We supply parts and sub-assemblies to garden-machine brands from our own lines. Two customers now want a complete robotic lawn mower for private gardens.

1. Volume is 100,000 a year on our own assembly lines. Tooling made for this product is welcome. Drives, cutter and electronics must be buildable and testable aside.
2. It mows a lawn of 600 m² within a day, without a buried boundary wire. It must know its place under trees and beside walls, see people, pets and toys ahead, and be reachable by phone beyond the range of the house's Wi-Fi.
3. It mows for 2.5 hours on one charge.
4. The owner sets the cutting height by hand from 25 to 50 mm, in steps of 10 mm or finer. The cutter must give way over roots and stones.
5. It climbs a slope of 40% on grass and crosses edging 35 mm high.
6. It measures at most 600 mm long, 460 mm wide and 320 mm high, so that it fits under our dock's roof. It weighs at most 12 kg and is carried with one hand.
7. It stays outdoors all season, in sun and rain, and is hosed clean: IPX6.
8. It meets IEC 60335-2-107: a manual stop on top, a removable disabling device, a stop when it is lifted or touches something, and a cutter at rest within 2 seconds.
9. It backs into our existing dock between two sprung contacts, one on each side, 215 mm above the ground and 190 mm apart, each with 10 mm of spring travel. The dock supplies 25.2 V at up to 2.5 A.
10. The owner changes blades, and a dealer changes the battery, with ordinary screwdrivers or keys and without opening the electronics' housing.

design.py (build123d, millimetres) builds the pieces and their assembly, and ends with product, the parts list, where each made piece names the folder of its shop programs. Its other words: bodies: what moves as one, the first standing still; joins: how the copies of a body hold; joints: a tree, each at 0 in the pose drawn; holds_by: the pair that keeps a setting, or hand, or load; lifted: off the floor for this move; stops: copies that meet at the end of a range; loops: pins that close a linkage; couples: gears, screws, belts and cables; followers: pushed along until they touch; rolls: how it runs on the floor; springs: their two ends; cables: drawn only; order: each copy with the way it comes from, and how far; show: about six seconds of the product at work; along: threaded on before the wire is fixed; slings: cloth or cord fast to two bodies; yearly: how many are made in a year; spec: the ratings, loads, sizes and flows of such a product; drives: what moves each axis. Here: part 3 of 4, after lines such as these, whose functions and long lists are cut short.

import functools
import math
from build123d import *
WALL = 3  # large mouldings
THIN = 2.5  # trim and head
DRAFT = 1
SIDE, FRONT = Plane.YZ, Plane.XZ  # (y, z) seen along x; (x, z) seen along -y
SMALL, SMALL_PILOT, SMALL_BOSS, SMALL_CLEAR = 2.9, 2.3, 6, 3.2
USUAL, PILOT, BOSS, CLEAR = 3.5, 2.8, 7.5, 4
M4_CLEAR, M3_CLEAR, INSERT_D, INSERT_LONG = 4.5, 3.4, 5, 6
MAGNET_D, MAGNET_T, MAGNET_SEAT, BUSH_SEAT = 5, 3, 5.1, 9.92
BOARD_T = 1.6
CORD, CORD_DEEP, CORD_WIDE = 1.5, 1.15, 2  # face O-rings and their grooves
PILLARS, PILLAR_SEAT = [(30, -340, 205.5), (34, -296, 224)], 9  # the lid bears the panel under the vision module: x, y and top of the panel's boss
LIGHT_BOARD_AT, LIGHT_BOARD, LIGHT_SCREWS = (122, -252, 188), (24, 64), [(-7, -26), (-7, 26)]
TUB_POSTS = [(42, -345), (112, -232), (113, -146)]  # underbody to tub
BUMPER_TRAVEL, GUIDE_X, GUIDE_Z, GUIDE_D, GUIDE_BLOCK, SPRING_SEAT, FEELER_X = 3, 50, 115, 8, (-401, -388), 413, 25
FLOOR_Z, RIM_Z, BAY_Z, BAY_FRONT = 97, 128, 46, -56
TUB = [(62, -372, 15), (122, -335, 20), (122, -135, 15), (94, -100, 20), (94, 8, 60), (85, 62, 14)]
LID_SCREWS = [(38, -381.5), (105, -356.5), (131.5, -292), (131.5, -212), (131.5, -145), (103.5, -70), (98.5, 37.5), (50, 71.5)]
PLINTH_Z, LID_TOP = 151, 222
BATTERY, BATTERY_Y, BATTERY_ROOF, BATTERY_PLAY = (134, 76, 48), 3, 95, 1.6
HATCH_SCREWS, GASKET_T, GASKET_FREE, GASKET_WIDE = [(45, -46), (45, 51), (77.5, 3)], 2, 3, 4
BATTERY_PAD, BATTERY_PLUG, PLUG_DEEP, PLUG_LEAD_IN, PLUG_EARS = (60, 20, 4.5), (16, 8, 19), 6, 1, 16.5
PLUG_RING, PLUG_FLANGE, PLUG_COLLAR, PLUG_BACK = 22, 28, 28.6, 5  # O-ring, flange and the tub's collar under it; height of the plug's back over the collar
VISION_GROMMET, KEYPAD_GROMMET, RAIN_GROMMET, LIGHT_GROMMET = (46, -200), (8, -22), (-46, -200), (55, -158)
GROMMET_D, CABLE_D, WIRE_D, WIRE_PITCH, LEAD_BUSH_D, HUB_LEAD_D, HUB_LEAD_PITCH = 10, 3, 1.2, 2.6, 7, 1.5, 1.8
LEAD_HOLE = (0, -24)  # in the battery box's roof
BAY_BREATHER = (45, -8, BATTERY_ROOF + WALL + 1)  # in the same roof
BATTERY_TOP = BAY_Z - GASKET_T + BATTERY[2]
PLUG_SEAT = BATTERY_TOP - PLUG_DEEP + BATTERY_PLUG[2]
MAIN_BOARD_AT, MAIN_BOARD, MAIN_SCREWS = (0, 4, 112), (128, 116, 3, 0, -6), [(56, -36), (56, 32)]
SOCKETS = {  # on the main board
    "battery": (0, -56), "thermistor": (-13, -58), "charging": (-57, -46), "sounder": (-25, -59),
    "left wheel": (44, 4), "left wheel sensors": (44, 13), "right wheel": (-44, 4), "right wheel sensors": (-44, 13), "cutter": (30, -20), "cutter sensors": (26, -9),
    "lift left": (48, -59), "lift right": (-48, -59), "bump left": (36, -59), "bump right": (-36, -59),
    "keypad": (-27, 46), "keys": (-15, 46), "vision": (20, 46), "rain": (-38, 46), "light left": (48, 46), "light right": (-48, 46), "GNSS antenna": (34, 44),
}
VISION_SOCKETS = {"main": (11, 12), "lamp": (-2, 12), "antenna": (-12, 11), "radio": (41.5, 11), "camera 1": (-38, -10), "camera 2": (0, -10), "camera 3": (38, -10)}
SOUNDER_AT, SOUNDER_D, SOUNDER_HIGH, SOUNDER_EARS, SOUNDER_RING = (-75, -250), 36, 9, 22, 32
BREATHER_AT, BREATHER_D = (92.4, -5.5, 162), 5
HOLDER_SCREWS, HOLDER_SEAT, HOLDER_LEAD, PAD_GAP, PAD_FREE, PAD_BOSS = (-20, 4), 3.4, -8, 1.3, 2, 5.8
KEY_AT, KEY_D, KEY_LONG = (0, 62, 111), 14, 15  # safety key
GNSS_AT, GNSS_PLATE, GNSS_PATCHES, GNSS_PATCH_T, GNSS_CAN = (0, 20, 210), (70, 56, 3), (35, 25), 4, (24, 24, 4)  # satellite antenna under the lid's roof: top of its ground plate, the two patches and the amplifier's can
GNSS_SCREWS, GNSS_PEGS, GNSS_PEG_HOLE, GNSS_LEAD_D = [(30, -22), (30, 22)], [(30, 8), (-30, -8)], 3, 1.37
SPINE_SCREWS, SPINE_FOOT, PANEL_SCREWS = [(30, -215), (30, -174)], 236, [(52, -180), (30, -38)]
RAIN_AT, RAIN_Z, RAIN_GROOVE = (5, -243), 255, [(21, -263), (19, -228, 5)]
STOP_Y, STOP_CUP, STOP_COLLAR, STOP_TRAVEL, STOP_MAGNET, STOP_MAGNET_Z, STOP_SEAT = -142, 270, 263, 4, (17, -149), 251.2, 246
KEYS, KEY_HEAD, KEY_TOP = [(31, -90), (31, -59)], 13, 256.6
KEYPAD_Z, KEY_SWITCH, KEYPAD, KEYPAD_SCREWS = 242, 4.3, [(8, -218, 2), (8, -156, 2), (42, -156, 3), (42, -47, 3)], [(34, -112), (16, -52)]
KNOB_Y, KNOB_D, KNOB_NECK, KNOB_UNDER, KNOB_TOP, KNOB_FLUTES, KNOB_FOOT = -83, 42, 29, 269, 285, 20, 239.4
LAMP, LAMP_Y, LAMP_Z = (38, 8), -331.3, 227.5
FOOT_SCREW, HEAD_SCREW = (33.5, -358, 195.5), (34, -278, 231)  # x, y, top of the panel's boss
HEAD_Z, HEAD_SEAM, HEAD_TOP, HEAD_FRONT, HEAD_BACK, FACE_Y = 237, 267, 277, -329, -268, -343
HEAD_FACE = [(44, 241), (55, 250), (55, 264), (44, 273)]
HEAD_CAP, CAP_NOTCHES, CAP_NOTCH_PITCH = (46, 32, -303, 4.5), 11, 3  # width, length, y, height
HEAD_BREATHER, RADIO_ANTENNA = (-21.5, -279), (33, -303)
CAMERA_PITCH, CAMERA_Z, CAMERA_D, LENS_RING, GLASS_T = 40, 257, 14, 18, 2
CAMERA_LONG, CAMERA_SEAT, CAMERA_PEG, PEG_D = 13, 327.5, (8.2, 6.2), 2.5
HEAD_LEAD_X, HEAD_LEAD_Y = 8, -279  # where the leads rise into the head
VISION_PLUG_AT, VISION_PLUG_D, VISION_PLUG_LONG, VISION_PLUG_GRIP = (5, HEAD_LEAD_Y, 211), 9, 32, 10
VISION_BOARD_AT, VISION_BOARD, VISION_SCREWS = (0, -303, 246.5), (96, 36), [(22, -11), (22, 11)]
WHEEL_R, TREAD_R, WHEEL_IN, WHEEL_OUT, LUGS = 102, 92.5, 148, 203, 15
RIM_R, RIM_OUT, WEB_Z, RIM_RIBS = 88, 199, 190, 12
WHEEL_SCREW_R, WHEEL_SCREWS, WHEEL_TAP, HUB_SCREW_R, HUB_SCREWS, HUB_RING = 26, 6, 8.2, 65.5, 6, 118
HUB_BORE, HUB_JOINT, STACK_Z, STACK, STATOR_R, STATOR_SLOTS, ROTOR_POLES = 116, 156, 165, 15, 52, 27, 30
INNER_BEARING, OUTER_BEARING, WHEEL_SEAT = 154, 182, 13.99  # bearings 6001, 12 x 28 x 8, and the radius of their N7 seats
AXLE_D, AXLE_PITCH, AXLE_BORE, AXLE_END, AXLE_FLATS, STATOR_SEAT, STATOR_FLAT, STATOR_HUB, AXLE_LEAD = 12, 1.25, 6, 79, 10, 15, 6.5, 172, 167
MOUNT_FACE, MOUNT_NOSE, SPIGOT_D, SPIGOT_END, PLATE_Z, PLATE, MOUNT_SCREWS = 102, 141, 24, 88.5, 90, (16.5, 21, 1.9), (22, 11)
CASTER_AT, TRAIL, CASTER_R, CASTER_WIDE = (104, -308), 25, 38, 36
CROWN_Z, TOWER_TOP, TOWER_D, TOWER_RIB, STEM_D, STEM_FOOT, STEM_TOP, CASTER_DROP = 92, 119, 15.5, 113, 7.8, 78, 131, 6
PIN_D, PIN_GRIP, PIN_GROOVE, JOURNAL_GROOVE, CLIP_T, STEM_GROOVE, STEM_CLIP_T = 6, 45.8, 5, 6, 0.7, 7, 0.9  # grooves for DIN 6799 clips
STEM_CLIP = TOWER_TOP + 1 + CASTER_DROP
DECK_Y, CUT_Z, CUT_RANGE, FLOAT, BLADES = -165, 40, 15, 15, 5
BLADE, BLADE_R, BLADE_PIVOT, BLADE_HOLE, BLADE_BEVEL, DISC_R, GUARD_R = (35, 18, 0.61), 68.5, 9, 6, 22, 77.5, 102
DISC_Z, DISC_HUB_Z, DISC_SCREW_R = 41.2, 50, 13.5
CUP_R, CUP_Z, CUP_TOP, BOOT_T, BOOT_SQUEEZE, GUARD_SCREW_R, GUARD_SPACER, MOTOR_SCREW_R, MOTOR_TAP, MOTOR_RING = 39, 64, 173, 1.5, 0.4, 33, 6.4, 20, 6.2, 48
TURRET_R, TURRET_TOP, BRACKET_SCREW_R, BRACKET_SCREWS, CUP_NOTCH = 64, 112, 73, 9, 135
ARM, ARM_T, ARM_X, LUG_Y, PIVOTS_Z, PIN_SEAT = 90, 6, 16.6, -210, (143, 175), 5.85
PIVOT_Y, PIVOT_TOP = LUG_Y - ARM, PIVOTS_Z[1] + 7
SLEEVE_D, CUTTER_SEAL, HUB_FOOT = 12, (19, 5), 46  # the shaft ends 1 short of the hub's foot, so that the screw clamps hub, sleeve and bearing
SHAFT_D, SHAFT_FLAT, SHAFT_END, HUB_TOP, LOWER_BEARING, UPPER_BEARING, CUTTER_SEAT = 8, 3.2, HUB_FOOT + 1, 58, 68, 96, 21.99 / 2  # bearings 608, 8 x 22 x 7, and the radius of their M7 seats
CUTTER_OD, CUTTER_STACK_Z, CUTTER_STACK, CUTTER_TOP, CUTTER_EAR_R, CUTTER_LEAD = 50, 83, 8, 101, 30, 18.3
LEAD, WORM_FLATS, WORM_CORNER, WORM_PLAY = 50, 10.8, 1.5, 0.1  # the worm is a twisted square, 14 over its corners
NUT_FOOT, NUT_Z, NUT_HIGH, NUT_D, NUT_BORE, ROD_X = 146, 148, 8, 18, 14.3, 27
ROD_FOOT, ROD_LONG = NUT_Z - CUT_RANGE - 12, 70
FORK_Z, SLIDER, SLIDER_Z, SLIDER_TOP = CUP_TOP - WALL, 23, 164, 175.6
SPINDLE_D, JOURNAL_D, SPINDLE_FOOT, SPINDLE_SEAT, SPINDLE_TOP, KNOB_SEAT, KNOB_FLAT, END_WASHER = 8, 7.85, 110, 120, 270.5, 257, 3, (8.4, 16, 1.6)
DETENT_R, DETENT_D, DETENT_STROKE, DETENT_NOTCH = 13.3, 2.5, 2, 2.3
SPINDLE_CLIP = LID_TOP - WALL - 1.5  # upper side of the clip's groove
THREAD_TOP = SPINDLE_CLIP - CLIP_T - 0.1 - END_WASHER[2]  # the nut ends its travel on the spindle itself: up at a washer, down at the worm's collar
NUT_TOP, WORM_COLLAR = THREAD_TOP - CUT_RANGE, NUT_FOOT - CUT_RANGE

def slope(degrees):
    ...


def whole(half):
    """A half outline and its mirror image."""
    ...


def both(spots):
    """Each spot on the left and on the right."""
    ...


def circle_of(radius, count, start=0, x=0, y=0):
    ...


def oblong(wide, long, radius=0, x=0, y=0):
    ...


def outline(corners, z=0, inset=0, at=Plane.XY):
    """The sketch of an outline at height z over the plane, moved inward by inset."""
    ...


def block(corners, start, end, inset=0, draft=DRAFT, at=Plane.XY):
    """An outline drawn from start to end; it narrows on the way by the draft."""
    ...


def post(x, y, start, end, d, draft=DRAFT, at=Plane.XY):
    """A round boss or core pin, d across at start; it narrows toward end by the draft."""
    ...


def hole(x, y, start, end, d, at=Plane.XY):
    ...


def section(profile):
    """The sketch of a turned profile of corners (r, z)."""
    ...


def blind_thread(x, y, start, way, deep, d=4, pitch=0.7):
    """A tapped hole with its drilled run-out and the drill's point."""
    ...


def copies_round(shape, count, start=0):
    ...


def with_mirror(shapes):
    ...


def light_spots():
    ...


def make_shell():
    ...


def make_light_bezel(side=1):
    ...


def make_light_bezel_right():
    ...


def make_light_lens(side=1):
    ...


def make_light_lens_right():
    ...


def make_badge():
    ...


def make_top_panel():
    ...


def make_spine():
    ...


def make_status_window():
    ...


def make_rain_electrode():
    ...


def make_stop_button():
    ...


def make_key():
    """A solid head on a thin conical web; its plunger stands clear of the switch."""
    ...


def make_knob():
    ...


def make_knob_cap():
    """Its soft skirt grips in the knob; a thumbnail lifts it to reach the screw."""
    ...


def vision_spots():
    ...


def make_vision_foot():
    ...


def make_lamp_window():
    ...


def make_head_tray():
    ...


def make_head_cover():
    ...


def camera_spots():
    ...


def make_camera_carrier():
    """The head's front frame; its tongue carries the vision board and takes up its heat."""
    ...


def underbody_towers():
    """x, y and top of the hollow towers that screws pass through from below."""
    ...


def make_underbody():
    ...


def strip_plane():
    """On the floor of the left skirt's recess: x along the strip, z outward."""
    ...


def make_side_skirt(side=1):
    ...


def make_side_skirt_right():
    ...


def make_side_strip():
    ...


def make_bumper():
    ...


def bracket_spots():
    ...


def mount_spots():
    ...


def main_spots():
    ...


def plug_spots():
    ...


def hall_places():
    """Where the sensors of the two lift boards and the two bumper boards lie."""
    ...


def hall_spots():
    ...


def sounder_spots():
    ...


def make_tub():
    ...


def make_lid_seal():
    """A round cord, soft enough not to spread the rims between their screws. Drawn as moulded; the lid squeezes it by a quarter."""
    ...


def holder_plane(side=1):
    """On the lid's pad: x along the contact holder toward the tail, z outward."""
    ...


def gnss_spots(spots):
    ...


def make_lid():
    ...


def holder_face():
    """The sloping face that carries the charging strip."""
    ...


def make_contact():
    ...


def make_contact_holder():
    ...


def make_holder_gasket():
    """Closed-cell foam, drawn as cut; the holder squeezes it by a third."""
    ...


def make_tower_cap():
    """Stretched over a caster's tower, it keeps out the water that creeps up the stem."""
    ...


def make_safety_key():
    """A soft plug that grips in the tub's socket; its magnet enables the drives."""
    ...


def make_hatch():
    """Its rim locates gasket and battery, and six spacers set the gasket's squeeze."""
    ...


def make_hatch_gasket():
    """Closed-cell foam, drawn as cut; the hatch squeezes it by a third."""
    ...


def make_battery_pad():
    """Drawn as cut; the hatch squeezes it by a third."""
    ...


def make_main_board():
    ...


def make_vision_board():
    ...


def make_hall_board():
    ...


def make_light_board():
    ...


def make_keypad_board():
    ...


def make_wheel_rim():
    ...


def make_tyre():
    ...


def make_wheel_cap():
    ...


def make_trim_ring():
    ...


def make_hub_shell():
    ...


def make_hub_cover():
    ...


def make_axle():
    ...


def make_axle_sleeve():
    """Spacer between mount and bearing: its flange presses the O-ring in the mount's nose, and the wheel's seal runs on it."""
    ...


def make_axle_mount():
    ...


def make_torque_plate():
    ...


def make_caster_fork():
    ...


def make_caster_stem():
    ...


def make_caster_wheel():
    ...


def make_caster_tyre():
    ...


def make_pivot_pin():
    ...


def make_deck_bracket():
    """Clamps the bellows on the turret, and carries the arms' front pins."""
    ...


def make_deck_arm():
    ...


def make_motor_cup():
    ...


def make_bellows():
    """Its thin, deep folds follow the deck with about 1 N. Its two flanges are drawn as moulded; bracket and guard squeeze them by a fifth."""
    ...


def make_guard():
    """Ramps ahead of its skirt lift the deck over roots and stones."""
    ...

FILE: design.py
def make_cutter_housing():
    r, base, seat, seal = CUTTER_OD / 2, CUP_Z + WALL, LOWER_BEARING, CUTTER_SEAL[0] / 2
    ears, feet = circle_of(CUTTER_EAR_R, 3, 90), circle_of(MOTOR_SCREW_R, 3, 30)
    with BuildPart() as housing:
        revolve(section([(7.5, seat - 9), (12.4, seat - 9), (12.7, base), (r + 2.6, base, 1), (r + 3.4, CUTTER_TOP), (r + 0.5, CUTTER_TOP), (r + 0.02, CUTTER_TOP - 0.5), (r + 0.02, CUTTER_STACK_Z), (r - 1, CUTTER_STACK_Z), (r - 1.3, base + WALL),
                         (14.3, base + WALL), (14, seat + 7), (11.4, seat + 7), (CUTTER_SEAT, seat + 6.6), (CUTTER_SEAT, seat), (seal + 0.3, seat), (seal, seat - 0.7), (seal, seat - 8), (7.5, seat - 8)]), Axis.Z)
        add([post(x, y, CUTTER_TOP, CUTTER_TOP - 7, 8, 2) for x, y in ears] + [post(x, y, base + MOTOR_TAP + 4.2, base + 1, 8.6, -2) for x, y in feet])
        add([hole(x, y, CUTTER_TOP - 7, CUTTER_TOP, 3) for x, y in ears] + [blind_thread(x, y, base, 1, MOTOR_TAP) for x, y in feet], mode=Mode.SUBTRACT)
    return housing.part


def make_cutter_cap():
    r, face, seat = CUTTER_OD / 2, CUTTER_TOP, UPPER_BEARING
    ears = circle_of(CUTTER_EAR_R, 3, 90)
    with BuildPart() as cap:
        revolve(section([(0, seat + 10.5), (13.6, seat + 10.5), (13.8, face + WALL), (r + 3.2, face + WALL), (r + 3.4, face), (r - 0.01, face), (r - 0.01, face - 2.1), (r - 0.41, face - 2.5), (r - 2.2, face - 2.5), (r - 2.5, face),
                         (14, face), (13.7, seat), (11.4, seat), (CUTTER_SEAT, seat + 0.4), (CUTTER_SEAT, seat + 7.3), (9, seat + 7.3), (9, seat + 8), (0, seat + 8)]), Axis.Z)
        add([post(x, y, face, face + WALL, 8, 3) for x, y in ears])
        add([post(x, y, face + WALL, face, M3_CLEAR, -3) for x, y in ears] + [post(CUTTER_LEAD, 0, face + WALL, face, LEAD_BUSH_D, -3)], mode=Mode.SUBTRACT)
    return cap.part


def make_cutter_shaft():
    r, rotor, top = SHAFT_D / 2, CUTTER_STACK_Z - 2, UPPER_BEARING + 7
    with BuildPart() as shaft:
        revolve(section([(0, SHAFT_END + 12), (1.65, SHAFT_END + 11), (1.65, SHAFT_END + 8.5), (2, SHAFT_END + 8.5), (2, SHAFT_END), (r - 0.5, SHAFT_END), (r, SHAFT_END + 0.5), (r, LOWER_BEARING + 7), (6, LOWER_BEARING + 7), (6, rotor), (5, rotor), (5, UPPER_BEARING - 0.4),
                         (4.6, UPPER_BEARING), (r, UPPER_BEARING), (r, top - 0.5), (r - 0.5, top), (0, top)]), Axis.Z)
        add(block(oblong(4, 10, x=SHAFT_FLAT + 2), SHAFT_END, HUB_TOP + 1, draft=0), mode=Mode.SUBTRACT)
    return shaft.part


def make_cutter_sleeve():
    """Spacer between hub and bearing; the seal runs on it."""
    bore, r = SHAFT_D / 2 + 0.02, SLEEVE_D / 2
    with BuildPart() as sleeve:
        revolve(section([(bore, HUB_TOP), (r, HUB_TOP), (r, LOWER_BEARING - 0.8), (r - 0.4, LOWER_BEARING), (bore, LOWER_BEARING)]), Axis.Z)
    return sleeve.part


def make_disc_hub():
    flat = block(oblong(4, 10, x=SHAFT_FLAT + 2.03), HUB_FOOT - 1, HUB_TOP + 1, draft=0)
    with BuildPart() as hub:
        revolve(section([(0, HUB_FOOT), (7.3, HUB_FOOT), (7.5, DISC_HUB_Z), (18.5, DISC_HUB_Z), (18.3, DISC_HUB_Z + 5.5), (8, DISC_HUB_Z + 5.5), (7.8, HUB_TOP), (0, HUB_TOP)]), Axis.Z)
        add(hole(0, 0, HUB_FOOT - 1, HUB_TOP, SHAFT_D + 0.04) - flat, mode=Mode.SUBTRACT)
        add([hole(x, y, DISC_HUB_Z, HUB_TOP, 4) for x, y in circle_of(DISC_SCREW_R, 3, 60)], mode=Mode.SUBTRACT)
    return hub.part


def make_disc():
    low, high, spots = DISC_Z, DISC_HUB_Z, circle_of(BLADE_R, BLADES)
    with BuildPart() as disc:
        revolve(section([(7.6, high), (23, high), (39, low + WALL), (DISC_R - 2.6, low + WALL), (DISC_R - 2.4, low + 7), (DISC_R, low + 7), (DISC_R - 0.2, low), (38.4, low), (22.4, high - WALL), (7.6, high - WALL)]), Axis.Z)
        add([post(x, y, low + 8.5, low + 1, 10, -DRAFT) for x, y in spots] + copies_round(block(oblong(36, 2, x=47), low + 6.5, low + 2.9, 0, -DRAFT) - post(0, 0, low - 1, high, 76, 60), BLADES))
        add([hole(x, y, low, low + INSERT_LONG + 0.7, INSERT_D) for x, y in spots] + [hole(x, y, high - WALL, high, M4_CLEAR) for x, y in circle_of(DISC_SCREW_R, 3, 60)], mode=Mode.SUBTRACT)
    return disc.part


def make_blade():
    long, wide, thick = BLADE
    with BuildPart() as blade:
        with BuildSketch():
            with Locations((long / 2 - BLADE_PIVOT, 0)):
                RectangleRounded(long, wide, 0.5)
            Circle(BLADE_HOLE / 2, mode=Mode.SUBTRACT)
        extrude(amount=thick)
        add([block([(side * wide / 2, 0), (side * wide / 2, 1), (side * (wide / 2 - 1 / slope(BLADE_BEVEL)), 1)], -long, long, draft=0, at=SIDE) for side in (1, -1)], mode=Mode.SUBTRACT)
    return blade.part


def make_height_spindle():
    r, big, root, clip = JOURNAL_D / 2, SPINDLE_D / 2, JOURNAL_GROOVE / 2, SPINDLE_CLIP
    with BuildPart() as spindle:
        revolve(section([(0, SPINDLE_FOOT), (r - 0.5, SPINDLE_FOOT), (r, SPINDLE_FOOT + 0.5), (r, SPINDLE_SEAT), (big, SPINDLE_SEAT), (big, THREAD_TOP),
                         (r, THREAD_TOP), (r, clip - 0.8), (root, clip - 0.8), (root, clip), (r, clip), (r, SPINDLE_TOP - 1.5), (r - 0.5, SPINDLE_TOP - 1),
                         (2, SPINDLE_TOP - 1), (2, SPINDLE_TOP - 10.5), (1.65, SPINDLE_TOP - 10.5), (1.65, SPINDLE_TOP - 13), (0, SPINDLE_TOP - 14)]), Axis.Z)
        add(with_mirror([block(oblong(4, 10, x=KNOB_FLAT + 2), KNOB_SEAT - 1, SPINDLE_TOP, draft=0)]), mode=Mode.SUBTRACT)
    return spindle.part


def twisted(corners, start, end):
    """An outline that winds up at the worm's lead; it lies as given at the foot of the nut's thread."""
    turn = lambda z: 360 * (z - NUT_TOP + NUT_HIGH) / LEAD
    return Solid.extrude_linear_with_rotation(outline(corners, start).rotate(Axis.Z, turn(start)), (0, 0, start), (0, 0, end - start), turn(end) - turn(start))


def make_height_worm():
    """Moulded over the spindle's knurl. Its corners are a steep thread of four starts: the whole range takes less than one turn."""
    r, bore, under_collar = WORM_FLATS / 2, SPINDLE_D / 2, WORM_COLLAR - WALL
    with BuildPart() as worm:
        add(twisted(oblong(WORM_FLATS, WORM_FLATS, WORM_CORNER), WORM_COLLAR, THREAD_TOP))
        revolve(section([(0, SPINDLE_SEAT), (r + 1, SPINDLE_SEAT), (r + 1, under_collar), (NUT_D / 2, under_collar + 0.2), (NUT_D / 2, WORM_COLLAR), (0, WORM_COLLAR)]), Axis.Z)
        add(hole(0, 0, SPINDLE_SEAT, THREAD_TOP, 2 * bore), mode=Mode.SUBTRACT)
    return worm.part


def make_height_nut():
    """Two twisted flats in its bore ride on the worm. The slider rests on its flange and floats up its sleeve; its arm runs on the guide rod."""
    r, bore, clip, thread_foot = NUT_D / 2, NUT_BORE / 2, SLIDER_TOP + FLOAT, NUT_TOP - NUT_HIGH
    flat = twisted(oblong(3, NUT_BORE, x=WORM_FLATS / 2 + WORM_PLAY + 1.5), thread_foot, NUT_TOP) & hole(0, 0, NUT_FOOT, THREAD_TOP, NUT_BORE + 1)
    with BuildPart() as nut:
        revolve(section([(bore + 0.5, NUT_FOOT), (r + 0.3, NUT_FOOT), (r + 0.5, SLIDER_Z - WALL), (r + 3.5, SLIDER_Z - WALL), (r + 3.5, SLIDER_Z), (r, SLIDER_Z), (r, clip - 0.1), (r - 0.5, clip - 0.1), (r - 0.5, clip + 1.2), (r, clip + 1.2),
                         (r, NUT_TOP - 0.5), (r - 0.5, NUT_TOP), (bore, NUT_TOP), (bore, thread_foot)]), Axis.Z)
        add(copies_round(flat, 2))
        add([post(ROD_X, 0, SLIDER_Z, NUT_Z, 12), block(oblong(ROD_X - r, 10, x=(ROD_X + r) / 2), SLIDER_Z, SLIDER_Z - WALL)])
        add(post(ROD_X, 0, SLIDER_Z, NUT_Z, PIN_D + 0.2, -0.5), mode=Mode.SUBTRACT)
    return nut.part


def slider_bars():
    """Two bars under the cup's fork and, over the gap between them, one above it: outline, underside and top."""
    return [(oblong(34, 4.4, 1, y=y), FORK_Z - THIN, FORK_Z) for y in (-5.4, 5.4)] + [(oblong(34, 5, 1), CUP_TOP + 0.15, SLIDER_TOP)]


def make_float_slider():
    body = oblong(SLIDER, SLIDER, 8)
    with BuildPart() as slider:
        loft([outline(body, SLIDER_Z, 0.1), outline(body, FORK_Z), outline(body, SLIDER_TOP, 0.1)], ruled=True)
        add([block(corners, start, end, draft=0) for corners, start, end in slider_bars()])
        add(post(0, 0, SLIDER_TOP, SLIDER_Z, NUT_D + 0.2, -0.5), mode=Mode.SUBTRACT)
    return slider.part


# ---------------------------------------------------------------- springs and bought parts

STOP_SPRING = dict(wire=0.8, outer=10.4, active_coils=9, free_length=32, fitted_length=STOP_CUP - STOP_SEAT)
BUMPER_SPRING = dict(wire=0.9, outer=12.8, active_coils=3.5, free_length=17, fitted_length=SPRING_SEAT + GUIDE_BLOCK[0] - 0.1)
WHEEL_BEARING, CUTTER_BEARING = (12, 17.1, 17.6, 28, 8), (8, 12.5, 13, 22, 7)  # bore, the rings' facing diameters, outside, width
PLUNGER_LONG, PROCESSOR, SHAFT_WASHER = 12, (17, 17, 1.5), (4.3, 12, 1.6)
SEAL_BORE, SEAL_RING, SEAL_LIP = 4.5, (5.4, 7, 1), 0.15  # bonded seal M4: the lip's bore, the steel ring, and how far the free lip stands out


def make_ring(bore, outside, thick):
    with BuildPart() as ring:
        with BuildSketch():
            Circle(outside / 2)
            if bore:
                Circle(bore / 2, mode=Mode.SUBTRACT)
        extrude(amount=thick)
    return ring.part


def make_stop_spring(size=STOP_SPRING):
    return make_ring(size["outer"] - 2 * size["wire"], size["outer"], size["fitted_length"])


def make_bumper_spring():
    return make_stop_spring(BUMPER_SPRING)


def make_tapping_screw(d, long):
    head, high = 0.95 * d, 0.83 * d
    with BuildPart() as screw:
        revolve(section([(0, high), (0.68 * head, high), (head, 0.55 * high), (head, 0), (d / 2, 0), (d / 2, 0.8 * d - long), (0.1 * d, -long), (0, -long)]), Axis.Z)
        add([block(oblong(*slot), high, 0.35 * high, draft=0) for slot in ((1.05 * d, 0.22 * d), (0.22 * d, 1.05 * d))], mode=Mode.SUBTRACT)
    return screw.part


def make_socket_screw(d, long, button=False):
    head = [(0, 0.55 * d), (0.4 * d, 0.55 * d), (0.86 * d, 0.22 * d), (0.95 * d, 0.08 * d), (0.95 * d, 0)] if button else [(0, d), (0.65 * d + 0.5, d), (0.75 * d + 0.5, 0.9 * d), (0.75 * d + 0.5, 0)]
    with BuildPart() as screw:
        revolve(section([*head, (d / 2, 0), (d / 2, 0.12 * d - long), (0.38 * d, -long), (0, -long)]), Axis.Z)
        with BuildSketch(Plane.XY.offset(head[0][1])):
            RegularPolygon(1.25 if button or d < 4 else 1.5, 6, major_radius=False)
        extrude(amount=-0.6 * head[0][1], mode=Mode.SUBTRACT)
    return screw.part


def make_blade_screw():
    shoulder = DISC_Z - CUT_Z + 0.1
    with BuildPart() as screw:
        revolve(section([(0, 2.2), (3.6, 2.2), (5, 1), (5, 0), (2.85, 0), (2.85, -shoulder), (2, -shoulder), (2, -shoulder - 5.5), (0, -shoulder - 5.5)]), Axis.Z)
        add([block(oblong(*slot), 2.2, 0.6, draft=0) for slot in ((4.4, 0.9), (0.9, 4.4))], mode=Mode.SUBTRACT)
    return screw.part


def make_axle_nut():
    with BuildPart() as nut:
        with BuildSketch():
            RegularPolygon(9, 6, major_radius=False)
        extrude(amount=6)
        revolve(section([(AXLE_D / 2, 0), (9, 0), (10.5, 1.2), (10.5, 4.8), (9, 6), (AXLE_D / 2, 6)]), Axis.Z, mode=Mode.INTERSECT)
    return nut.part


def make_clip(groove, outside, thick=CLIP_T):
    with BuildPart() as clip:
        with BuildSketch():
            Circle(outside / 2)
            Circle(groove / 2, mode=Mode.SUBTRACT)
            with Locations((outside / 2, 0)):
                Rectangle(outside, 0.82 * groove, mode=Mode.SUBTRACT)
        extrude(amount=thick)
    return clip.part


def make_o_ring(bore, cord):
    with BuildPart() as ring:
        Torus((bore + cord) / 2, cord / 2)
    return ring.part


def make_shaft_seal(d, outside, wide=7):
    r, room = d / 2, (outside - d) / 2
    profile = [(0.93, 0), (1, 0.1), (1, 0.9), (0.93, 1), (0.76, 1), (0.72, 0.28), (0.42, 0.28), (0.45, 0.9), (0.3, 0.95), (0, 0.72), (0.28, 0.28), (0.3, 0)]
    with BuildPart() as seal:
        revolve(section([(r + a * room, b * wide) for a, b in profile]), Axis.Z)
    return seal.part


def make_seal_lip():
    inner, outer, thick = SEAL_BORE / 2, SEAL_RING[0] / 2 - 0.01, SEAL_RING[2]
    half = [(inner, 0.3 * thick), (0.75 * inner + 0.25 * outer, -SEAL_LIP), ((inner + outer) / 2, -SEAL_LIP), (outer, 0)]
    with BuildPart() as lip:
        revolve(section(half + [(r, thick - z) for r, z in reversed(half)]), Axis.Z)
    return lip.part


def make_bush():
    with BuildPart() as bush:
        revolve(section([(4, 1), (7.5, 1), (7.5, 0), (5, 0), (5, -8.2), (4.55, -9), (4, -9)]), Axis.Z)
    return bush.part


def make_grommet(bores=((0, CABLE_D),)):
    """Slit, to go round a lead whose plug has passed the hole. Its neck is drawn as moulded: the hole squeezes it by a tenth, which shuts the slit."""
    r, foot = GROMMET_D / 2, -WALL - 2.5
    with BuildPart() as grommet:
        revolve(section([(0, 2), (r + 2, 2, 0.8), (r + 2, 0), (r + 0.55, 0), (r + 0.55, -WALL), (r + 1, -WALL), (r - 0.6, foot), (0, foot)]), Axis.Z)
        add([hole(x, 0, foot, 2, d) for x, d in bores], mode=Mode.SUBTRACT)
        add(block(oblong(GROMMET_D, 0.4, x=bores[0][0] + r), foot, 2, draft=0), mode=Mode.SUBTRACT)
    return grommet.part


def make_wire_grommet():
    return make_grommet([(-WIRE_PITCH / 2, WIRE_D), (WIRE_PITCH / 2, WIRE_D)])


def make_lead_bush():
    r = LEAD_BUSH_D / 2
    with BuildPart() as bush:
        revolve(section([(3, 1), (r + 0.8, 1), (r + 0.8, 0), (r + 0.15, 0), (r + 0.15, -5), (r - 0.15, -5.5), (3, -5.5)]), Axis.Z)
    return bush.part


def make_vision_plug():
    """Plug and socket, drawn mated; a lead enters at each end."""
    r, long = VISION_PLUG_D / 2, VISION_PLUG_LONG
    half = [(0, VISION_PLUG_GRIP), (CABLE_D / 2, VISION_PLUG_GRIP), (CABLE_D / 2, 0), (2.5, 0), (r - 0.7, 6), (r - 0.7, 11), (r, 11)]
    with BuildPart() as plug:
        revolve(section(half + [(u, long - v) for u, v in reversed(half)]), Axis.Z)
    return plug.part


def make_axle_potting():
    """Seals the motor's four leads in the axle's inner end."""
    with BuildPart() as potting:
        with BuildSketch(Plane.XY.offset(AXLE_END)):
            Circle(AXLE_BORE / 2 - 0.02)
            with GridLocations(HUB_LEAD_PITCH, HUB_LEAD_PITCH, 2, 2):
                Circle(HUB_LEAD_D / 2, mode=Mode.SUBTRACT)
        extrude(amount=12)
    return potting.part


def make_plunger_body():
    bore = DETENT_D / 2 + 0.04
    with BuildPart() as body:
        revolve(section([(2.1, 0), (2.5, -0.4), (2.5, 0.4 - PLUNGER_LONG), (2.1, -PLUNGER_LONG), (0, -PLUNGER_LONG), (0, -8), (bore, -8), (bore, 0)]), Axis.Z)
        add(with_mirror([block(oblong(2, 0.8, x=2.6), 0, -0.9, draft=0)]), mode=Mode.SUBTRACT)
    return body.part


def make_plunger_pin():
    r = DETENT_D / 2
    with BuildPart() as pin:
        with Locations((0, 0, DETENT_STROKE - r)):
            Sphere(r)
            Cylinder(r, 5, align=(Align.CENTER, Align.CENTER, Align.MAX))
    return pin.part


def make_hub_stator():
    """Laminations on a pressed web; the hub's bore has a flat."""
    top, yoke = STACK_Z + STACK, STATOR_R - 17
    with BuildPart() as stator:
        revolve(section([(0, STATOR_HUB), (11, STATOR_HUB), (11, STATOR_HUB + 1), (yoke, STATOR_HUB + 1), (yoke, STACK_Z), (STATOR_R, STACK_Z), (STATOR_R, top), (yoke, top), (yoke, STATOR_HUB + 4), (11, STATOR_HUB + 4),
                         (11, OUTER_BEARING - 1), (0, OUTER_BEARING - 1)]), Axis.Z)
        add(hole(0, 0, STATOR_HUB, OUTER_BEARING, STATOR_SEAT - 0.06) - block(oblong(4, 14, x=STATOR_FLAT + 2), STATOR_HUB, OUTER_BEARING, draft=0), mode=Mode.SUBTRACT)
        add(copies_round(block(oblong(4, 2, x=STATOR_R), STACK_Z, top, draft=0), STATOR_SLOTS), mode=Mode.SUBTRACT)
    return stator.part


def make_windings(inner, outer, start, stack, slots):
    """The coils' heads on both faces of a stack."""
    with BuildPart() as windings:
        for z, way in ((start, -1), (start + stack, 1)):
            revolve(section([(inner, z), (outer, z), (outer, z + 2.8 * way), (outer - 1.2, z + 4 * way), (inner + 1.2, z + 4 * way), (inner, z + 2.8 * way)]), Axis.Z)
            add(copies_round(block(oblong(outer - inner + 2, 1, x=(inner + outer) / 2), z + way, z + 5 * way, draft=0), slots), mode=Mode.SUBTRACT)
    return windings.part


def make_poled_ring(bore, outside, start, long, face, poles):
    """A stack or magnet ring with the gaps between its poles on the diameter face."""
    with BuildPart() as ring:
        add(hole(0, 0, start, start + long, outside) - hole(0, 0, start, start + long, bore))
        add(copies_round(block(oblong(4, 1, x=face / 2), start, start + long, draft=0), poles), mode=Mode.SUBTRACT)
    return ring.part


def make_battery():
    wide, long, high = BATTERY
    with BuildPart() as pack:
        Box(wide, long, high, align=(Align.CENTER, Align.CENTER, Align.MIN))
        fillet(pack.edges(), 4)
        socket = oblong(*BATTERY_PLUG[:2], 0, LEAD_HOLE[0], LEAD_HOLE[1] - BATTERY_Y)
        add([block(socket, high, high - PLUG_DEEP, 0.02, 0), block(socket, high - PLUG_LEAD_IN, high, 0.02, -45)], mode=Mode.SUBTRACT)
    return pack.part


def make_battery_plug():
    """Screwed to the box's roof by its ears, with its flange on an O-ring; the pack slides onto its tapered nose."""
    wide, long, high = BATTERY_PLUG
    with BuildPart() as plug:
        loft([outline(oblong(wide, long), z, inset) for z, inset in ((0, PLUG_LEAD_IN), (PLUG_LEAD_IN, 0), (high, 0))], ruled=True)
        with BuildSketch(Plane.XY.offset(high)):
            Circle(PLUG_FLANGE / 2)
            SlotCenterToCenter(2 * PLUG_EARS, long)
            with Locations(*circle_of(PLUG_EARS, 2)):
                Circle(SMALL_CLEAR / 2, mode=Mode.SUBTRACT)
        extrude(amount=BOARD_T)
        add(block(oblong(wide, long), high + 1, high + PLUG_BACK, draft=0))  # the leads enter its back
    return plug.part


def make_camera():
    """Lens barrel toward +z; the sensor's housing behind it is the stop, and carries a peg."""
    with BuildPart() as camera:
        revolve(section([(0, -0.6), (3, -1.2), (4.5, -1.2), (5.5, 0), (CAMERA_D / 2 - 0.4, 0), (CAMERA_D / 2, -0.4), (CAMERA_D / 2, -CAMERA_LONG), (0, -CAMERA_LONG)]), Axis.Z)
        with Locations((0, 0, -CAMERA_LONG - 1)):
            Box(20, 16, 2)
        add(hole(*CAMERA_PEG, -CAMERA_LONG, 2.5 - CAMERA_LONG, PEG_D - 0.04))
    return camera.part


def make_glass():
    with BuildPart() as glass:
        extrude(outline(whole(HEAD_FACE), -FACE_Y, 1.8, FRONT), -GLASS_T, dir=(0, -1, 0))
    return glass.part


def make_slab(long, wide, thick):
    with BuildPart() as slab:
        Box(long, wide, thick, align=(Align.CENTER, Align.CENTER, Align.MIN))
    return slab.part

def make_gnss_antenna():
    """Two stacked ceramic patches on top of a ground plate, and the amplifier's can under it."""
    with BuildPart() as antenna:
        extrude(outline(oblong(*GNSS_PLATE)), BOARD_T, dir=(0, 0, -1))
        for k, wide in enumerate(GNSS_PATCHES):
            extrude(outline(oblong(wide, wide, 2), k * GNSS_PATCH_T), GNSS_PATCH_T, dir=(0, 0, 1))
        extrude(outline(oblong(*GNSS_CAN[:2]), -BOARD_T), GNSS_CAN[2], dir=(0, 0, -1))
        add([hole(x, y, 0, -BOARD_T, d) for spots, d in ((both(GNSS_SCREWS), SMALL_CLEAR), (GNSS_PEGS, GNSS_PEG_HOLE)) for x, y in spots], mode=Mode.SUBTRACT)
    return antenna.part


def make_sounder():
    """The diaphragm faces down; its rim presses an O-ring in the tub's floor."""
    r = SOUNDER_D / 2
    with BuildPart() as sounder:
        revolve(section([(0, 2.5), (6, 2.5), (r - 2, 0.6), (r - 2, 0), (r - 0.3, 0), (r, 0.3), (r, SOUNDER_HIGH), (0, SOUNDER_HIGH)]), Axis.Z)
        with BuildSketch(Plane.XY.offset(SOUNDER_HIGH)):
            SlotCenterToCenter(2 * SOUNDER_EARS, 8, 90)
            with Locations(*circle_of(SOUNDER_EARS, 2, 90)):
                Circle(SMALL_CLEAR / 2, mode=Mode.SUBTRACT)
        extrude(amount=-BOARD_T)
    return sounder.part


def make_breather():
    r = BREATHER_D / 2
    with BuildPart() as breather:
        revolve(section([(0, 2.2), (4.2, 2.2), (4.5, 0), (r + 0.25, 0), (r + 0.25, -4), (r + 0.7, -4), (r - 0.4, -6), (1.2, -6), (1.2, 1), (0, 1)]), Axis.Z)
        add(block(oblong(6, 0.8), 2.2, 1.4, draft=0), mode=Mode.SUBTRACT)
    return breather.part


def make_insert():
    with BuildPart() as insert:
        with BuildSketch():
            Circle(INSERT_D / 2)
            Circle(2, mode=Mode.SUBTRACT)
        extrude(amount=-INSERT_LONG)
    return insert.part


def make_circlip():
    """DIN 471, 18 x 1.2."""
    with BuildPart() as clip:
        with BuildSketch():
            with Locations((0, 0.48)):
                Circle(10.42)
            with Locations((-3.8, -5.1), (3.8, -5.1)):
                Rectangle(4, 12.4, align=(Align.CENTER, Align.MAX))
            Circle(12.4, mode=Mode.INTERSECT)
            Circle(8.5, mode=Mode.SUBTRACT)
            Rectangle(3.6, 16, align=(Align.CENTER, Align.MAX), mode=Mode.SUBTRACT)
            with Locations((-3.8, -9.68), (3.8, -9.68)):
                Circle(1, mode=Mode.SUBTRACT)
        extrude(amount=1.2)
    return clip.part


# ---------------------------------------------------------------- places

UP, DOWN, LEFT, RIGHT, AHEAD, BEHIND = (0, 0, 1), (0, 0, -1), (1, 0, 0), (-1, 0, 0), (0, -1, 0), (0, 1, 0)
HERE, DECK = Location(), Location((0, DECK_Y, 0))
AXLES = [Location(Plane((0, 0, WHEEL_R), UP, way)) for way in (LEFT, RIGHT)]
CASTERS = [Location((x, y, 0)) for x, y in both([CASTER_AT])]
HOLDERS = [Location(holder_plane(side)) for side in (1, -1)]
ARM_MID = ARM_X + ARM_T / 2
ARMS = [(side * ARM_MID, z) for z in reversed(PIVOTS_Z) for side in (1, -1)]
PINS = [(y, z) for y in (PIVOT_Y, LUG_Y) for z in PIVOTS_Z]


def at(x, y, z, way=UP):
    """A place whose z points the given way: for a screw, from its tip to its head."""
    return Location(Plane((x, y, z), BEHIND if way[0] else LEFT, way))


def strip_place(side):
    plane = strip_plane()
    flip = lambda v: (side * v.X, v.Y, v.Z)
    return Location(Plane(flip(plane.origin), flip(plane.x_dir), flip(plane.z_dir)))


if __name__ == "__main__":
    rim, tyre, wheel_cap, trim_ring, hub_shell, hub_cover = make_wheel_rim(), make_tyre(), make_wheel_cap(), make_trim_ring(), make_hub_shell(), make_hub_cover()
    axle, sleeve, mount, torque_plate, axle_nut, stator = make_axle(), make_axle_sleeve(), make_axle_mount(), make_torque_plate(), make_axle_nut(), make_hub_stator()
    windings = make_windings(STATOR_R - 14, STATOR_R - 2.5, STACK_Z, STACK, STATOR_SLOTS)
    rotor = make_poled_ring(2 * STATOR_R + 1.2, HUB_BORE - 0.04, STACK_Z - 1, STACK + 2, 2 * STATOR_R + 1.2, ROTOR_POLES)
    wheel_inner, wheel_outer = make_ring(*WHEEL_BEARING[:2], WHEEL_BEARING[4]), make_ring(*WHEEL_BEARING[2:])
    cutter_inner, cutter_outer = make_ring(*CUTTER_BEARING[:2], CUTTER_BEARING[4]), make_ring(*CUTTER_BEARING[2:])
    wheel_seal, mount_ring, axle_ring, hub_ring, bush = make_shaft_seal(15, 26), make_o_ring(SPIGOT_D, 2), make_o_ring(AXLE_D, CORD), make_o_ring(HUB_RING, CORD), make_bush()
    grommet, wire_grommet, lead_bush, potting = make_grommet(), make_wire_grommet(), make_lead_bush(), make_axle_potting()
    tower_cap, holder_gasket, seal_ring, seal_lip = make_tower_cap(), make_holder_gasket(), make_ring(*SEAL_RING), make_seal_lip()
    fork, stem, caster_wheel, caster_tyre, pin = make_caster_fork(), make_caster_stem(), make_caster_wheel(), make_caster_tyre(), make_pivot_pin()
    arm, blade, blade_screw, strip, key, holder, contact = make_deck_arm(), make_blade(), make_blade_screw(), make_side_strip(), make_key(), make_contact_holder(), make_contact()
    hall_board, light_board, camera, electrode, bumper_spring = make_hall_board(), make_light_board(), make_camera(), make_rain_electrode(), make_bumper_spring()
    magnet, insert, washer, pin_clip, stem_clip = make_ring(0, MAGNET_D, MAGNET_T), make_insert(), make_ring(4.3, 12, 1), make_clip(PIN_GROOVE, 11), make_clip(STEM_GROOVE, 14, STEM_CLIP_T)
    small, usual, longer = make_tapping_screw(SMALL, 9.5), make_tapping_screw(USUAL, 13), make_tapping_screw(USUAL, 19)
    m4x8, m4x10, cap_m4x8, cap_m4x10 = make_socket_screw(4, 8, True), make_socket_screw(4, 10, True), make_socket_screw(4, 8), make_socket_screw(4, 10)
    cap_m4x45, cap_m3x10, breather = make_socket_screw(4, 45), make_socket_screw(3, 10), make_breather()
    caster_axles = [c * at(0, TRAIL, CASTER_R, LEFT) for c in CASTERS]
    pin_places = [at(0, y, z, LEFT) for y, z in PINS] + caster_axles
    blade_places = [DECK * Rot(0, 0, 360 * k / BLADES) * Pos(BLADE_R, 0, 0) for k in range(BLADES)]
    detent = at(0, KNOB_Y + DETENT_R, KNOB_FOOT - 0.3)
    panel_places = [at(x, y, z - WALL, DOWN) for spots, z in ((PANEL_SCREWS, LID_TOP), (SPINE_SCREWS, SPINE_FOOT)) for x, y in both(spots)]
    wire_ways = [(*RAIN_GROMMET, LID_TOP), *both([(*LIGHT_GROMMET, LID_TOP)]), (HEAD_LEAD_X, HEAD_LEAD_Y, HEAD_Z + WALL)]

    assembly = Compound(children=[
        HERE * make_tub(),  # Tub-1
        HERE * make_lid_seal(),  # Lid seal-1
        HERE * make_lid(),  # Lid-1
        HERE * make_underbody(),  # Underbody-1
        HERE * make_side_skirt(),  # Side skirt left-1
        HERE * make_side_skirt_right(),  # Side skirt right-1
        *[strip_place(side) * strip for side in (1, -1)],  # Side strip
        HERE * make_bumper(),  # Bumper-1
        HERE * make_shell(),  # Shell-1
        HERE * make_badge(),  # Badge-1
        HERE * make_light_bezel(),  # Light bezel left-1
        HERE * make_light_bezel_right(),  # Light bezel right-1
        HERE * make_light_lens(),  # Light lens left-1
        HERE * make_light_lens_right(),  # Light lens right-1
        *[Location((x, y, z), (0, 0, 180 * (x < 0))) * light_board for x, y, z in both([LIGHT_BOARD_AT])],  # Light board
        HERE * make_top_panel(),  # Top panel-1
        HERE * make_spine(),  # Spine-1
        HERE * make_status_window(),  # Status window-1
        *[at(x, y, RAIN_Z) * electrode for x, y in both([RAIN_AT])],  # Rain electrode
        HERE * make_stop_button(),  # Stop button-1
        at(0, STOP_Y, STOP_SEAT) * make_stop_spring(),  # Stop spring-1
        *[at(x, y, KEYPAD_Z + BOARD_T) * key for x, y in both(KEYS)],  # Key
        at(0, 0, KEYPAD_Z) * make_keypad_board(),  # Keypad board-1
        at(0, KNOB_Y, 0) * make_knob(),  # Knob-1
        at(0, KNOB_Y, 0) * make_knob_cap(),  # Knob cap-1
        *[place * Pos(0, 0, -PAD_GAP / 2 - PAD_FREE / 2) * holder_gasket for place in HOLDERS],  # Holder gasket
        *[place * holder for place in HOLDERS],  # Contact holder
        *[place * Location(holder_face()) * Pos(0, 0, -0.4) * contact for place in HOLDERS],  # Charging strip
        at(*KEY_AT, BEHIND) * make_safety_key(),  # Safety key-1
        HERE * make_vision_foot(),  # Vision foot-1
        at(0, LAMP_Y, LAMP_Z, AHEAD) * make_lamp_window(),  # Lamp window-1
        HERE * make_head_tray(),  # Head tray-1
        HERE * make_head_cover(),  # Head cover-1
        HERE * make_camera_carrier(),  # Camera carrier-1
        HERE * make_glass(),  # Lens glass-1
        *[at(x, -CAMERA_SEAT - CAMERA_LONG, z, AHEAD) * camera for x, z in camera_spots()],  # Camera
        at(*VISION_BOARD_AT) * make_vision_board(),  # Vision board-1
        at(*VISION_BOARD_AT, DOWN) * make_slab(*PROCESSOR),  # Processor-1
        at(*VISION_BOARD_AT, DOWN) * Pos(0, 0, PROCESSOR[2]) * make_slab(*PROCESSOR[:2], 1.2),  # Thermal pad-1
        at(0, LAMP_Y, LAMP_Z, BEHIND) * make_slab(LAMP[0] - 4, LAMP[1] - 3.4, 1.6),  # Lamp module-1
        at(0, HEAD_CAP[2], HEAD_TOP + HEAD_CAP[3] - THIN, DOWN) * make_slab(34, 16, 0.8),  # Antenna-1
        at(*RADIO_ANTENNA, HEAD_TOP - THIN, DOWN) * make_slab(10, 30, 0.8),  # Radio antenna-1
        at(*GNSS_AT) * make_gnss_antenna(),  # GNSS antenna-1
        *[place * breather for place in (*(at(x, y, z, LEFT if x > 0 else RIGHT) for x, y, z in both([BREATHER_AT])), at(*HEAD_BREATHER, HEAD_Z, DOWN), at(*BAY_BREATHER))],  # Breather
        at(*MAIN_BOARD_AT) * make_main_board(),  # Main board-1
        *[at(*place) * hall_board for place in hall_places()],  # Hall board
        at(*SOUNDER_AT, FLOOR_Z + WALL - CORD_DEEP / 2) * make_o_ring(SOUNDER_RING, CORD),  # Sounder O-ring-1
        at(*SOUNDER_AT, FLOOR_Z + WALL) * make_sounder(),  # Sounder-1
        at(0, BATTERY_Y, BAY_Z - GASKET_T) * make_battery(),  # Battery-1
        at(*LEAD_HOLE, PLUG_SEAT - CORD_DEEP / 2) * make_o_ring(PLUG_RING, CORD),  # Plug O-ring-1
        at(*LEAD_HOLE, BATTERY_TOP - PLUG_DEEP) * make_battery_plug(),  # Battery plug-1
        at(0, BATTERY_Y + 10, BATTERY_TOP) * make_battery_pad(),  # Battery pad-1
        at(0, 0, BAY_Z - GASKET_T) * make_hatch_gasket(),  # Hatch gasket-1
        HERE * make_hatch(),  # Hatch-1
        *[at(*place) * grommet for place in ((*VISION_GROMMET, LID_TOP), *both([(*KEYPAD_GROMMET, LID_TOP)]), (-HEAD_LEAD_X, HEAD_LEAD_Y, HEAD_Z + WALL))],  # Cable grommet
        *[Location(place, math.copysign(45, place[0])) * wire_grommet for place in wire_ways],  # Wire grommet
        at(*VISION_PLUG_AT, LEFT) * make_vision_plug(),  # Vision plug-1
        *[place * lead_bush for place in (*(a * at(8.5, 0, AXLE_LEAD, LEFT) for a in AXLES), DECK * Pos(CUTTER_LEAD, 0, CUTTER_TOP + WALL))],  # Lead bush
        *[a * mount for a in AXLES],  # Axle mount
        *[a * Pos(0, 0, MOUNT_FACE - 0.8) * mount_ring for a in AXLES],  # Mount O-ring
        *[a * axle for a in AXLES],  # Axle
        *[a * potting for a in AXLES],  # Axle potting
        *[a * Pos(0, 0, PLATE_Z - PLATE[2]) * torque_plate for a in AXLES],  # Torque plate
        *[a * Pos(0, 0, PLATE_Z - PLATE[2] - 6) * axle_nut for a in AXLES],  # Axle nut
        *[a * Pos(0, 0, MOUNT_NOSE - CORD_DEEP / 2) * axle_ring for a in AXLES],  # Axle O-ring
        *[a * sleeve for a in AXLES],  # Axle sleeve
        *[a * stator for a in AXLES],  # Hub stator
        *[a * windings for a in AXLES],  # Hub windings
        *[a * rotor for a in AXLES],  # Hub rotor
        *[a * Pos(0, 0, z) * wheel_inner for a in AXLES for z in (INNER_BEARING, OUTER_BEARING)],  # Wheel bearing inner ring
        *[a * Pos(0, 0, z) * wheel_outer for a in AXLES for z in (INNER_BEARING, OUTER_BEARING)],  # Wheel bearing outer ring
        *[a * Pos(0, 0, INNER_BEARING - 8) * wheel_seal for a in AXLES],  # Wheel seal
        *[a * hub_cover for a in AXLES],  # Hub cover
        *[a * Pos(0, 0, HUB_JOINT - CORD_DEEP / 2) * hub_ring for a in AXLES],  # Hub O-ring
        *[a * hub_shell for a in AXLES],  # Hub shell
        *[a * rim for a in AXLES],  # Wheel rim
        *[a * tyre for a in AXLES],  # Tyre
        *[a * wheel_cap for a in AXLES],  # Wheel cap
        *[a * trim_ring for a in AXLES],  # Trim ring
        *[c * fork for c in CASTERS],  # Caster fork
        *[c * stem for c in CASTERS],  # Caster stem
        *[place * caster_wheel for place in caster_axles],  # Caster wheel
        *[place * caster_tyre for place in caster_axles],  # Caster tyre
        *[c * at(0, 0, z, way) * bush for z, way in ((TOWER_TOP, UP), (CROWN_Z + 1, DOWN)) for c in CASTERS],  # Caster bush
        *[c * Pos(0, 0, STEM_CLIP) * stem_clip for c in CASTERS],  # Stem clip
        *[c * tower_cap for c in CASTERS],  # Tower cap
        *[c * Pos(0, 0, STEM_TOP - MAGNET_T + 1) * magnet for c in CASTERS],  # Lift magnet
        DECK * make_bellows(),  # Bellows-1
        DECK * make_deck_bracket(),  # Deck bracket-1
        *[at(x, LUG_Y - ARM / 2, z, LEFT) * arm for x, z in ARMS],  # Deck arm
        *[place * Pos(0, 0, PIN_GRIP / 2) * pin for place in pin_places],  # Pivot pin
        *[place * Pos(0, 0, -PIN_GRIP / 2 - CLIP_T) * pin_clip for place in pin_places],  # Pin clip
        DECK * make_motor_cup(),  # Motor cup-1
        DECK * make_guard(),  # Guard-1
        DECK * Pos(0, 0, CUP_Z + WALL - CORD_DEEP / 2) * make_o_ring(MOTOR_RING, CORD),  # Cutter O-ring-1
        DECK * make_cutter_housing(),  # Cutter housing-1
        DECK * make_cutter_cap(),  # Cutter cap-1
        DECK * make_poled_ring(35, CUTTER_OD, CUTTER_STACK_Z, CUTTER_STACK, 33.4, 18),  # Cutter stator-1
        DECK * make_windings(18.8, 23.4, CUTTER_STACK_Z, CUTTER_STACK, 18),  # Cutter windings-1
        DECK * make_poled_ring(10.03, 33.8, CUTTER_STACK_Z - 2, CUTTER_STACK + 4, 33.8, 20),  # Cutter rotor-1
        DECK * make_cutter_shaft(),  # Cutter shaft-1
        *[DECK * Pos(0, 0, z) * cutter_inner for z in (LOWER_BEARING, UPPER_BEARING)],  # Cutter bearing inner ring
        *[DECK * Pos(0, 0, z) * cutter_outer for z in (LOWER_BEARING, UPPER_BEARING)],  # Cutter bearing outer ring
        DECK * Pos(0, 0, LOWER_BEARING - 8) * make_shaft_seal(SLEEVE_D, *CUTTER_SEAL),  # Cutter seal-1
        DECK * make_cutter_sleeve(),  # Cutter sleeve-1
        DECK * make_disc_hub(),  # Disc hub-1
        DECK * make_disc(),  # Disc-1
        *[place * at(0, 0, DISC_Z, DOWN) * insert for place in blade_places],  # Blade insert
        *[place * Pos(0, 0, CUT_Z) * blade for place in blade_places],  # Blade
        *[place * at(0, 0, CUT_Z - 0.1, DOWN) * blade_screw for place in blade_places],  # Blade screw
        at(0, KNOB_Y, 0) * make_height_spindle(),  # Height spindle-1
        at(0, KNOB_Y, 0) * make_height_worm(),  # Height worm-1
        at(0, KNOB_Y, 0) * make_height_nut(),  # Height nut-1
        at(0, KNOB_Y, 0) * make_float_slider(),  # Float slider-1
        at(0, KNOB_Y, SLIDER_TOP + FLOAT) * make_circlip(),  # Nut clip-1
        at(ROD_X, KNOB_Y, ROD_FOOT) * make_ring(0, PIN_D, ROD_LONG),  # Guide rod-1
        *[at(0, KNOB_Y, z, way) * bush for z, way in ((TOWER_TOP, UP), (LID_TOP - WALL, DOWN))],  # Spindle bush
        at(0, KNOB_Y, SPINDLE_CLIP - CLIP_T) * make_clip(JOURNAL_GROOVE, 12),  # Spindle clip-1
        at(0, KNOB_Y, THREAD_TOP) * make_ring(*END_WASHER),  # End washer-1
        at(0, KNOB_Y, 228.8) * make_o_ring(7.8, 1.2),  # Spindle O-ring-1
        detent * make_plunger_body(),  # Detent body-1
        detent * make_plunger_pin(),  # Detent pin-1
        *[at(x, GUIDE_BLOCK[0] - 0.1, z, AHEAD) * bumper_spring for x, z in both([(GUIDE_X, GUIDE_Z)])],  # Bumper spring
        *[at(x, GUIDE_BLOCK[1] + 0.1, z, BEHIND) * washer for x, z in both([(GUIDE_X, GUIDE_Z)])],  # Bumper washer
        *[at(x, GUIDE_BLOCK[1] + 1.1, z, BEHIND) * usual for x, z in both([(GUIDE_X, GUIDE_Z)])],  # Bumper screw
        *[at(x, TUB[0][1] - BUMPER_TRAVEL - 1, z, AHEAD) * magnet for x, z in both([(FEELER_X, GUIDE_Z)])],  # Bumper magnet
        *[at(x, y, STOP_MAGNET_Z) * magnet for x, y in both([STOP_MAGNET])],  # Stop magnet
        at(*KEY_AT, BEHIND) * magnet,  # Key magnet-1
        *[at(x, y, z) * insert for x, y, z in both([FOOT_SCREW, HEAD_SCREW])],  # Panel insert
        *[at(x, y, z + THIN) * cap_m4x8 for x, y, z in both([FOOT_SCREW])],  # Foot screw
        *[at(x, y, HEAD_SEAM + 3) * cap_m4x45 for x, y, _ in both([HEAD_SCREW])],  # Head screw
        *[at(x, y, VISION_BOARD_AT[2] + BOARD_T) * longer for x, y in vision_spots()],  # Vision screw
        *[at(x, y, z) * longer for x, y, z in both(PILLARS)],  # Pillar screw
        *[at(x, y, RIM_Z + WALL) * usual for x, y in both(LID_SCREWS)],  # Lid screw
        *[at(x, y, TURRET_TOP + BOOT_T + WALL) * usual for x, y in bracket_spots()],  # Bracket screw
        *[at(x, y, FLOOR_Z - WALL, DOWN) * usual for x, y in both(TUB_POSTS)],  # Underbody screw
        *[at(x, y, z - WALL, DOWN) * longer for x, y, z in underbody_towers()[6:]],  # Shell screw
        *[at(x, y, BAY_Z - GASKET_T - WALL, DOWN) * usual for x, y in both(HATCH_SCREWS)],  # Hatch screw
        *[place * seal_ring for place in panel_places],  # Bonded seal ring
        *[place * seal_lip for place in panel_places],  # Bonded seal lip
        *[place * Pos(0, 0, SEAL_RING[2]) * usual for place in panel_places],  # Panel screw
        *[DECK * at(x, y, CUP_Z - BOOT_T - WALL, DOWN) * usual for x, y in circle_of(GUARD_SCREW_R, 4, 45)],  # Guard screw
        *[a * Pos(z - WHEEL_R, y, MOUNT_FACE + 4) * usual for a in AXLES for y, z in mount_spots()],  # Mount screw
        *[at(x, y, MAIN_BOARD_AT[2] + BOARD_T) * small for x, y in main_spots()],  # Main board screw
        *[at(x, y, z + BOARD_T) * small for x, y, z in hall_spots()],  # Hall board screw
        *[at(x, y, z + BOARD_T) * small for x, y, z in sounder_spots()],  # Sounder screw
        *[at(x, y, KEYPAD_Z + BOARD_T) * small for x, y in both(KEYPAD_SCREWS)],  # Keypad screw
        *[at(x, y, z + BOARD_T) * small for x, y, z in light_spots()],  # Light screw
        *[at(x, y, PLUG_SEAT + BOARD_T) * small for x, y in plug_spots()],  # Plug screw
        *[at(x, y, GNSS_AT[2] - BOARD_T, DOWN) * small for x, y in gnss_spots(both(GNSS_SCREWS))],  # Antenna screw
        *[place * Pos(u, 0, HOLDER_SEAT) * small for place in HOLDERS for u in HOLDER_SCREWS],  # Holder screw
        *[a * at(x, y, HUB_JOINT - WALL, DOWN) * cap_m4x10 for a in AXLES for x, y in circle_of(HUB_SCREW_R, HUB_SCREWS)],  # Hub screw
        *[a * Pos(x, y, WEB_Z + WALL) * m4x10 for a in AXLES for x, y in circle_of(WHEEL_SCREW_R, WHEEL_SCREWS)],  # Wheel screw
        *[DECK * Pos(x, y, CUTTER_TOP + WALL) * cap_m3x10 for x, y in circle_of(CUTTER_EAR_R, 3, 90)],  # Cutter cap screw
        *[DECK * at(x, y, CUP_Z, DOWN) * m4x8 for x, y in circle_of(MOTOR_SCREW_R, 3, 30)],  # Motor screw
        *[DECK * at(x, y, DISC_HUB_Z - WALL, DOWN) * m4x8 for x, y in circle_of(DISC_SCREW_R, 3, 60)],  # Disc screw
        DECK * Pos(0, 0, HUB_FOOT - SHAFT_WASHER[2]) * make_ring(*SHAFT_WASHER),  # Shaft washer-1
        DECK * at(0, 0, HUB_FOOT - SHAFT_WASHER[2], DOWN) * m4x10,  # Shaft screw-1
        at(0, KNOB_Y, KNOB_UNDER + 2.5) * m4x10,  # Knob screw-1
    ])


# ---------------------------------------------------------------- product

GREY, DARK, BLACK, PALE = "#8b8c8e plastic", "#4a4b4d plastic", "#1f2022 plastic", "#b9babc plastic"


def made(name, material, finish, **more):
    return {name: {"folder": name.lower().replace(" ", "_"), "material": material, "finish": finish, **more}}


def bought(size, *names, **more):
    return {name: {"bought": size, **more} for name in names}


def thread(d, pitch, start, end, spots=((0, 0),), male=False):
    return [{"male": male, "d": d, "pitch": pitch, "from": [x, y, start], "to": [x, y, end]} for x, y in spots]


def each(name, count, first=1):
    return [f"{name}-{k}" for k in range(first, first + count)]


def one(*names, k=1):
    return [f"{name}-{k}" for name in names]


def put(copies, way=None, travel=40, **more):
    return {"put": copies if isinstance(copies, list) else [copies], **({"from": way, "travel": travel} if way else {}), **more}


def group(name, *steps):
    return {"group": name, "steps": list(steps)}


def hinge(name, on, moves, place, axis, **more):
    return {"name": name, "type": "hinge", "on": on, "moves": moves, "at": place, "axis": axis, **more}


def slide(name, moves, place, axis, start, end, **more):
    return {"name": name, "type": "slide", "on": "frame", "moves": moves, "at": place, "axis": axis, "range": [start, end], **more}

def cable(d, finish, *corners):
    """A cable of straights and bends along corners (x, y, z), each on the frame unless a fourth item names its body."""
    points, bodies = [Vector(*c[:3]) for c in corners], [c[3] if len(c) > 3 else "frame" for c in corners]
    runs = [b - a for a, b in zip(points, points[1:])]
    through = [(bodies[0], points[0], runs[0])]
    for body, corner, before, after in zip(bodies[1:], points[1:], runs, runs[1:]):
        cut = min(BEND * d * slope(before.get_angle(after) / 2), 0.48 * before.length + 0.5 * before.length * (before is runs[0]), 0.48 * after.length + 0.5 * after.length * (after is runs[-1]))
        through += [(body, corner - before.normalized() * cut, before), (body, corner + after.normalized() * cut, after)]
    through.append((bodies[-1], points[-1], runs[-1]))
    return {"d": d, "finish": finish, "through": [[body, [round(v, 2) for v in point], [round(v, 3) for v in way.normalized()]] for body, point, way in through]}


def cores(count, *corners):
    """Thin wires side by side: supply, ground and signal."""
    shifts = [1.1 * (k - (count - 1) / 2) for k in range(count)]
    return [cable(1, f"{colour} plastic", *((x + s, y + 0.8 * s, z) for x, y, z in corners)) for s, colour in zip(shifts, ("red", "black", "white"))]


def plugged(name, z, shift=0):
    """From a socket of the main board, or a pin beside its middle, straight up to height z."""
    x, y = SOCKETS[name][0] + shift, SOCKETS[name][1] + MAIN_BOARD_AT[1]
    return [(x, y, MAIN_BOARD_AT[2] + BOARD_T), (x, y, z)]


def in_head(name, z):
    """From height z straight down to a socket of the vision board."""
    x, y = VISION_SOCKETS[name][0], VISION_SOCKETS[name][1] + VISION_BOARD_AT[1]
    return [(x, y, z), (x, y, VISION_BOARD_AT[2] + BOARD_T)]


def on_plug(along):
    """A point on the axis of the vision module's plug."""
    x, y, z = VISION_PLUG_AT
    return (x + along, y, z)


def slack(x, z, way=1):
    """A service loop in the tail, from height z up; on these the lid lifts off the spindle and lies beside the tub with its leads plugged in."""
    reach, rise = LOOP
    return [(x, -way * reach, z), (x, -way * reach, z + rise), (x, way * reach, z + rise), (x, way * reach, z + 2 * rise)]
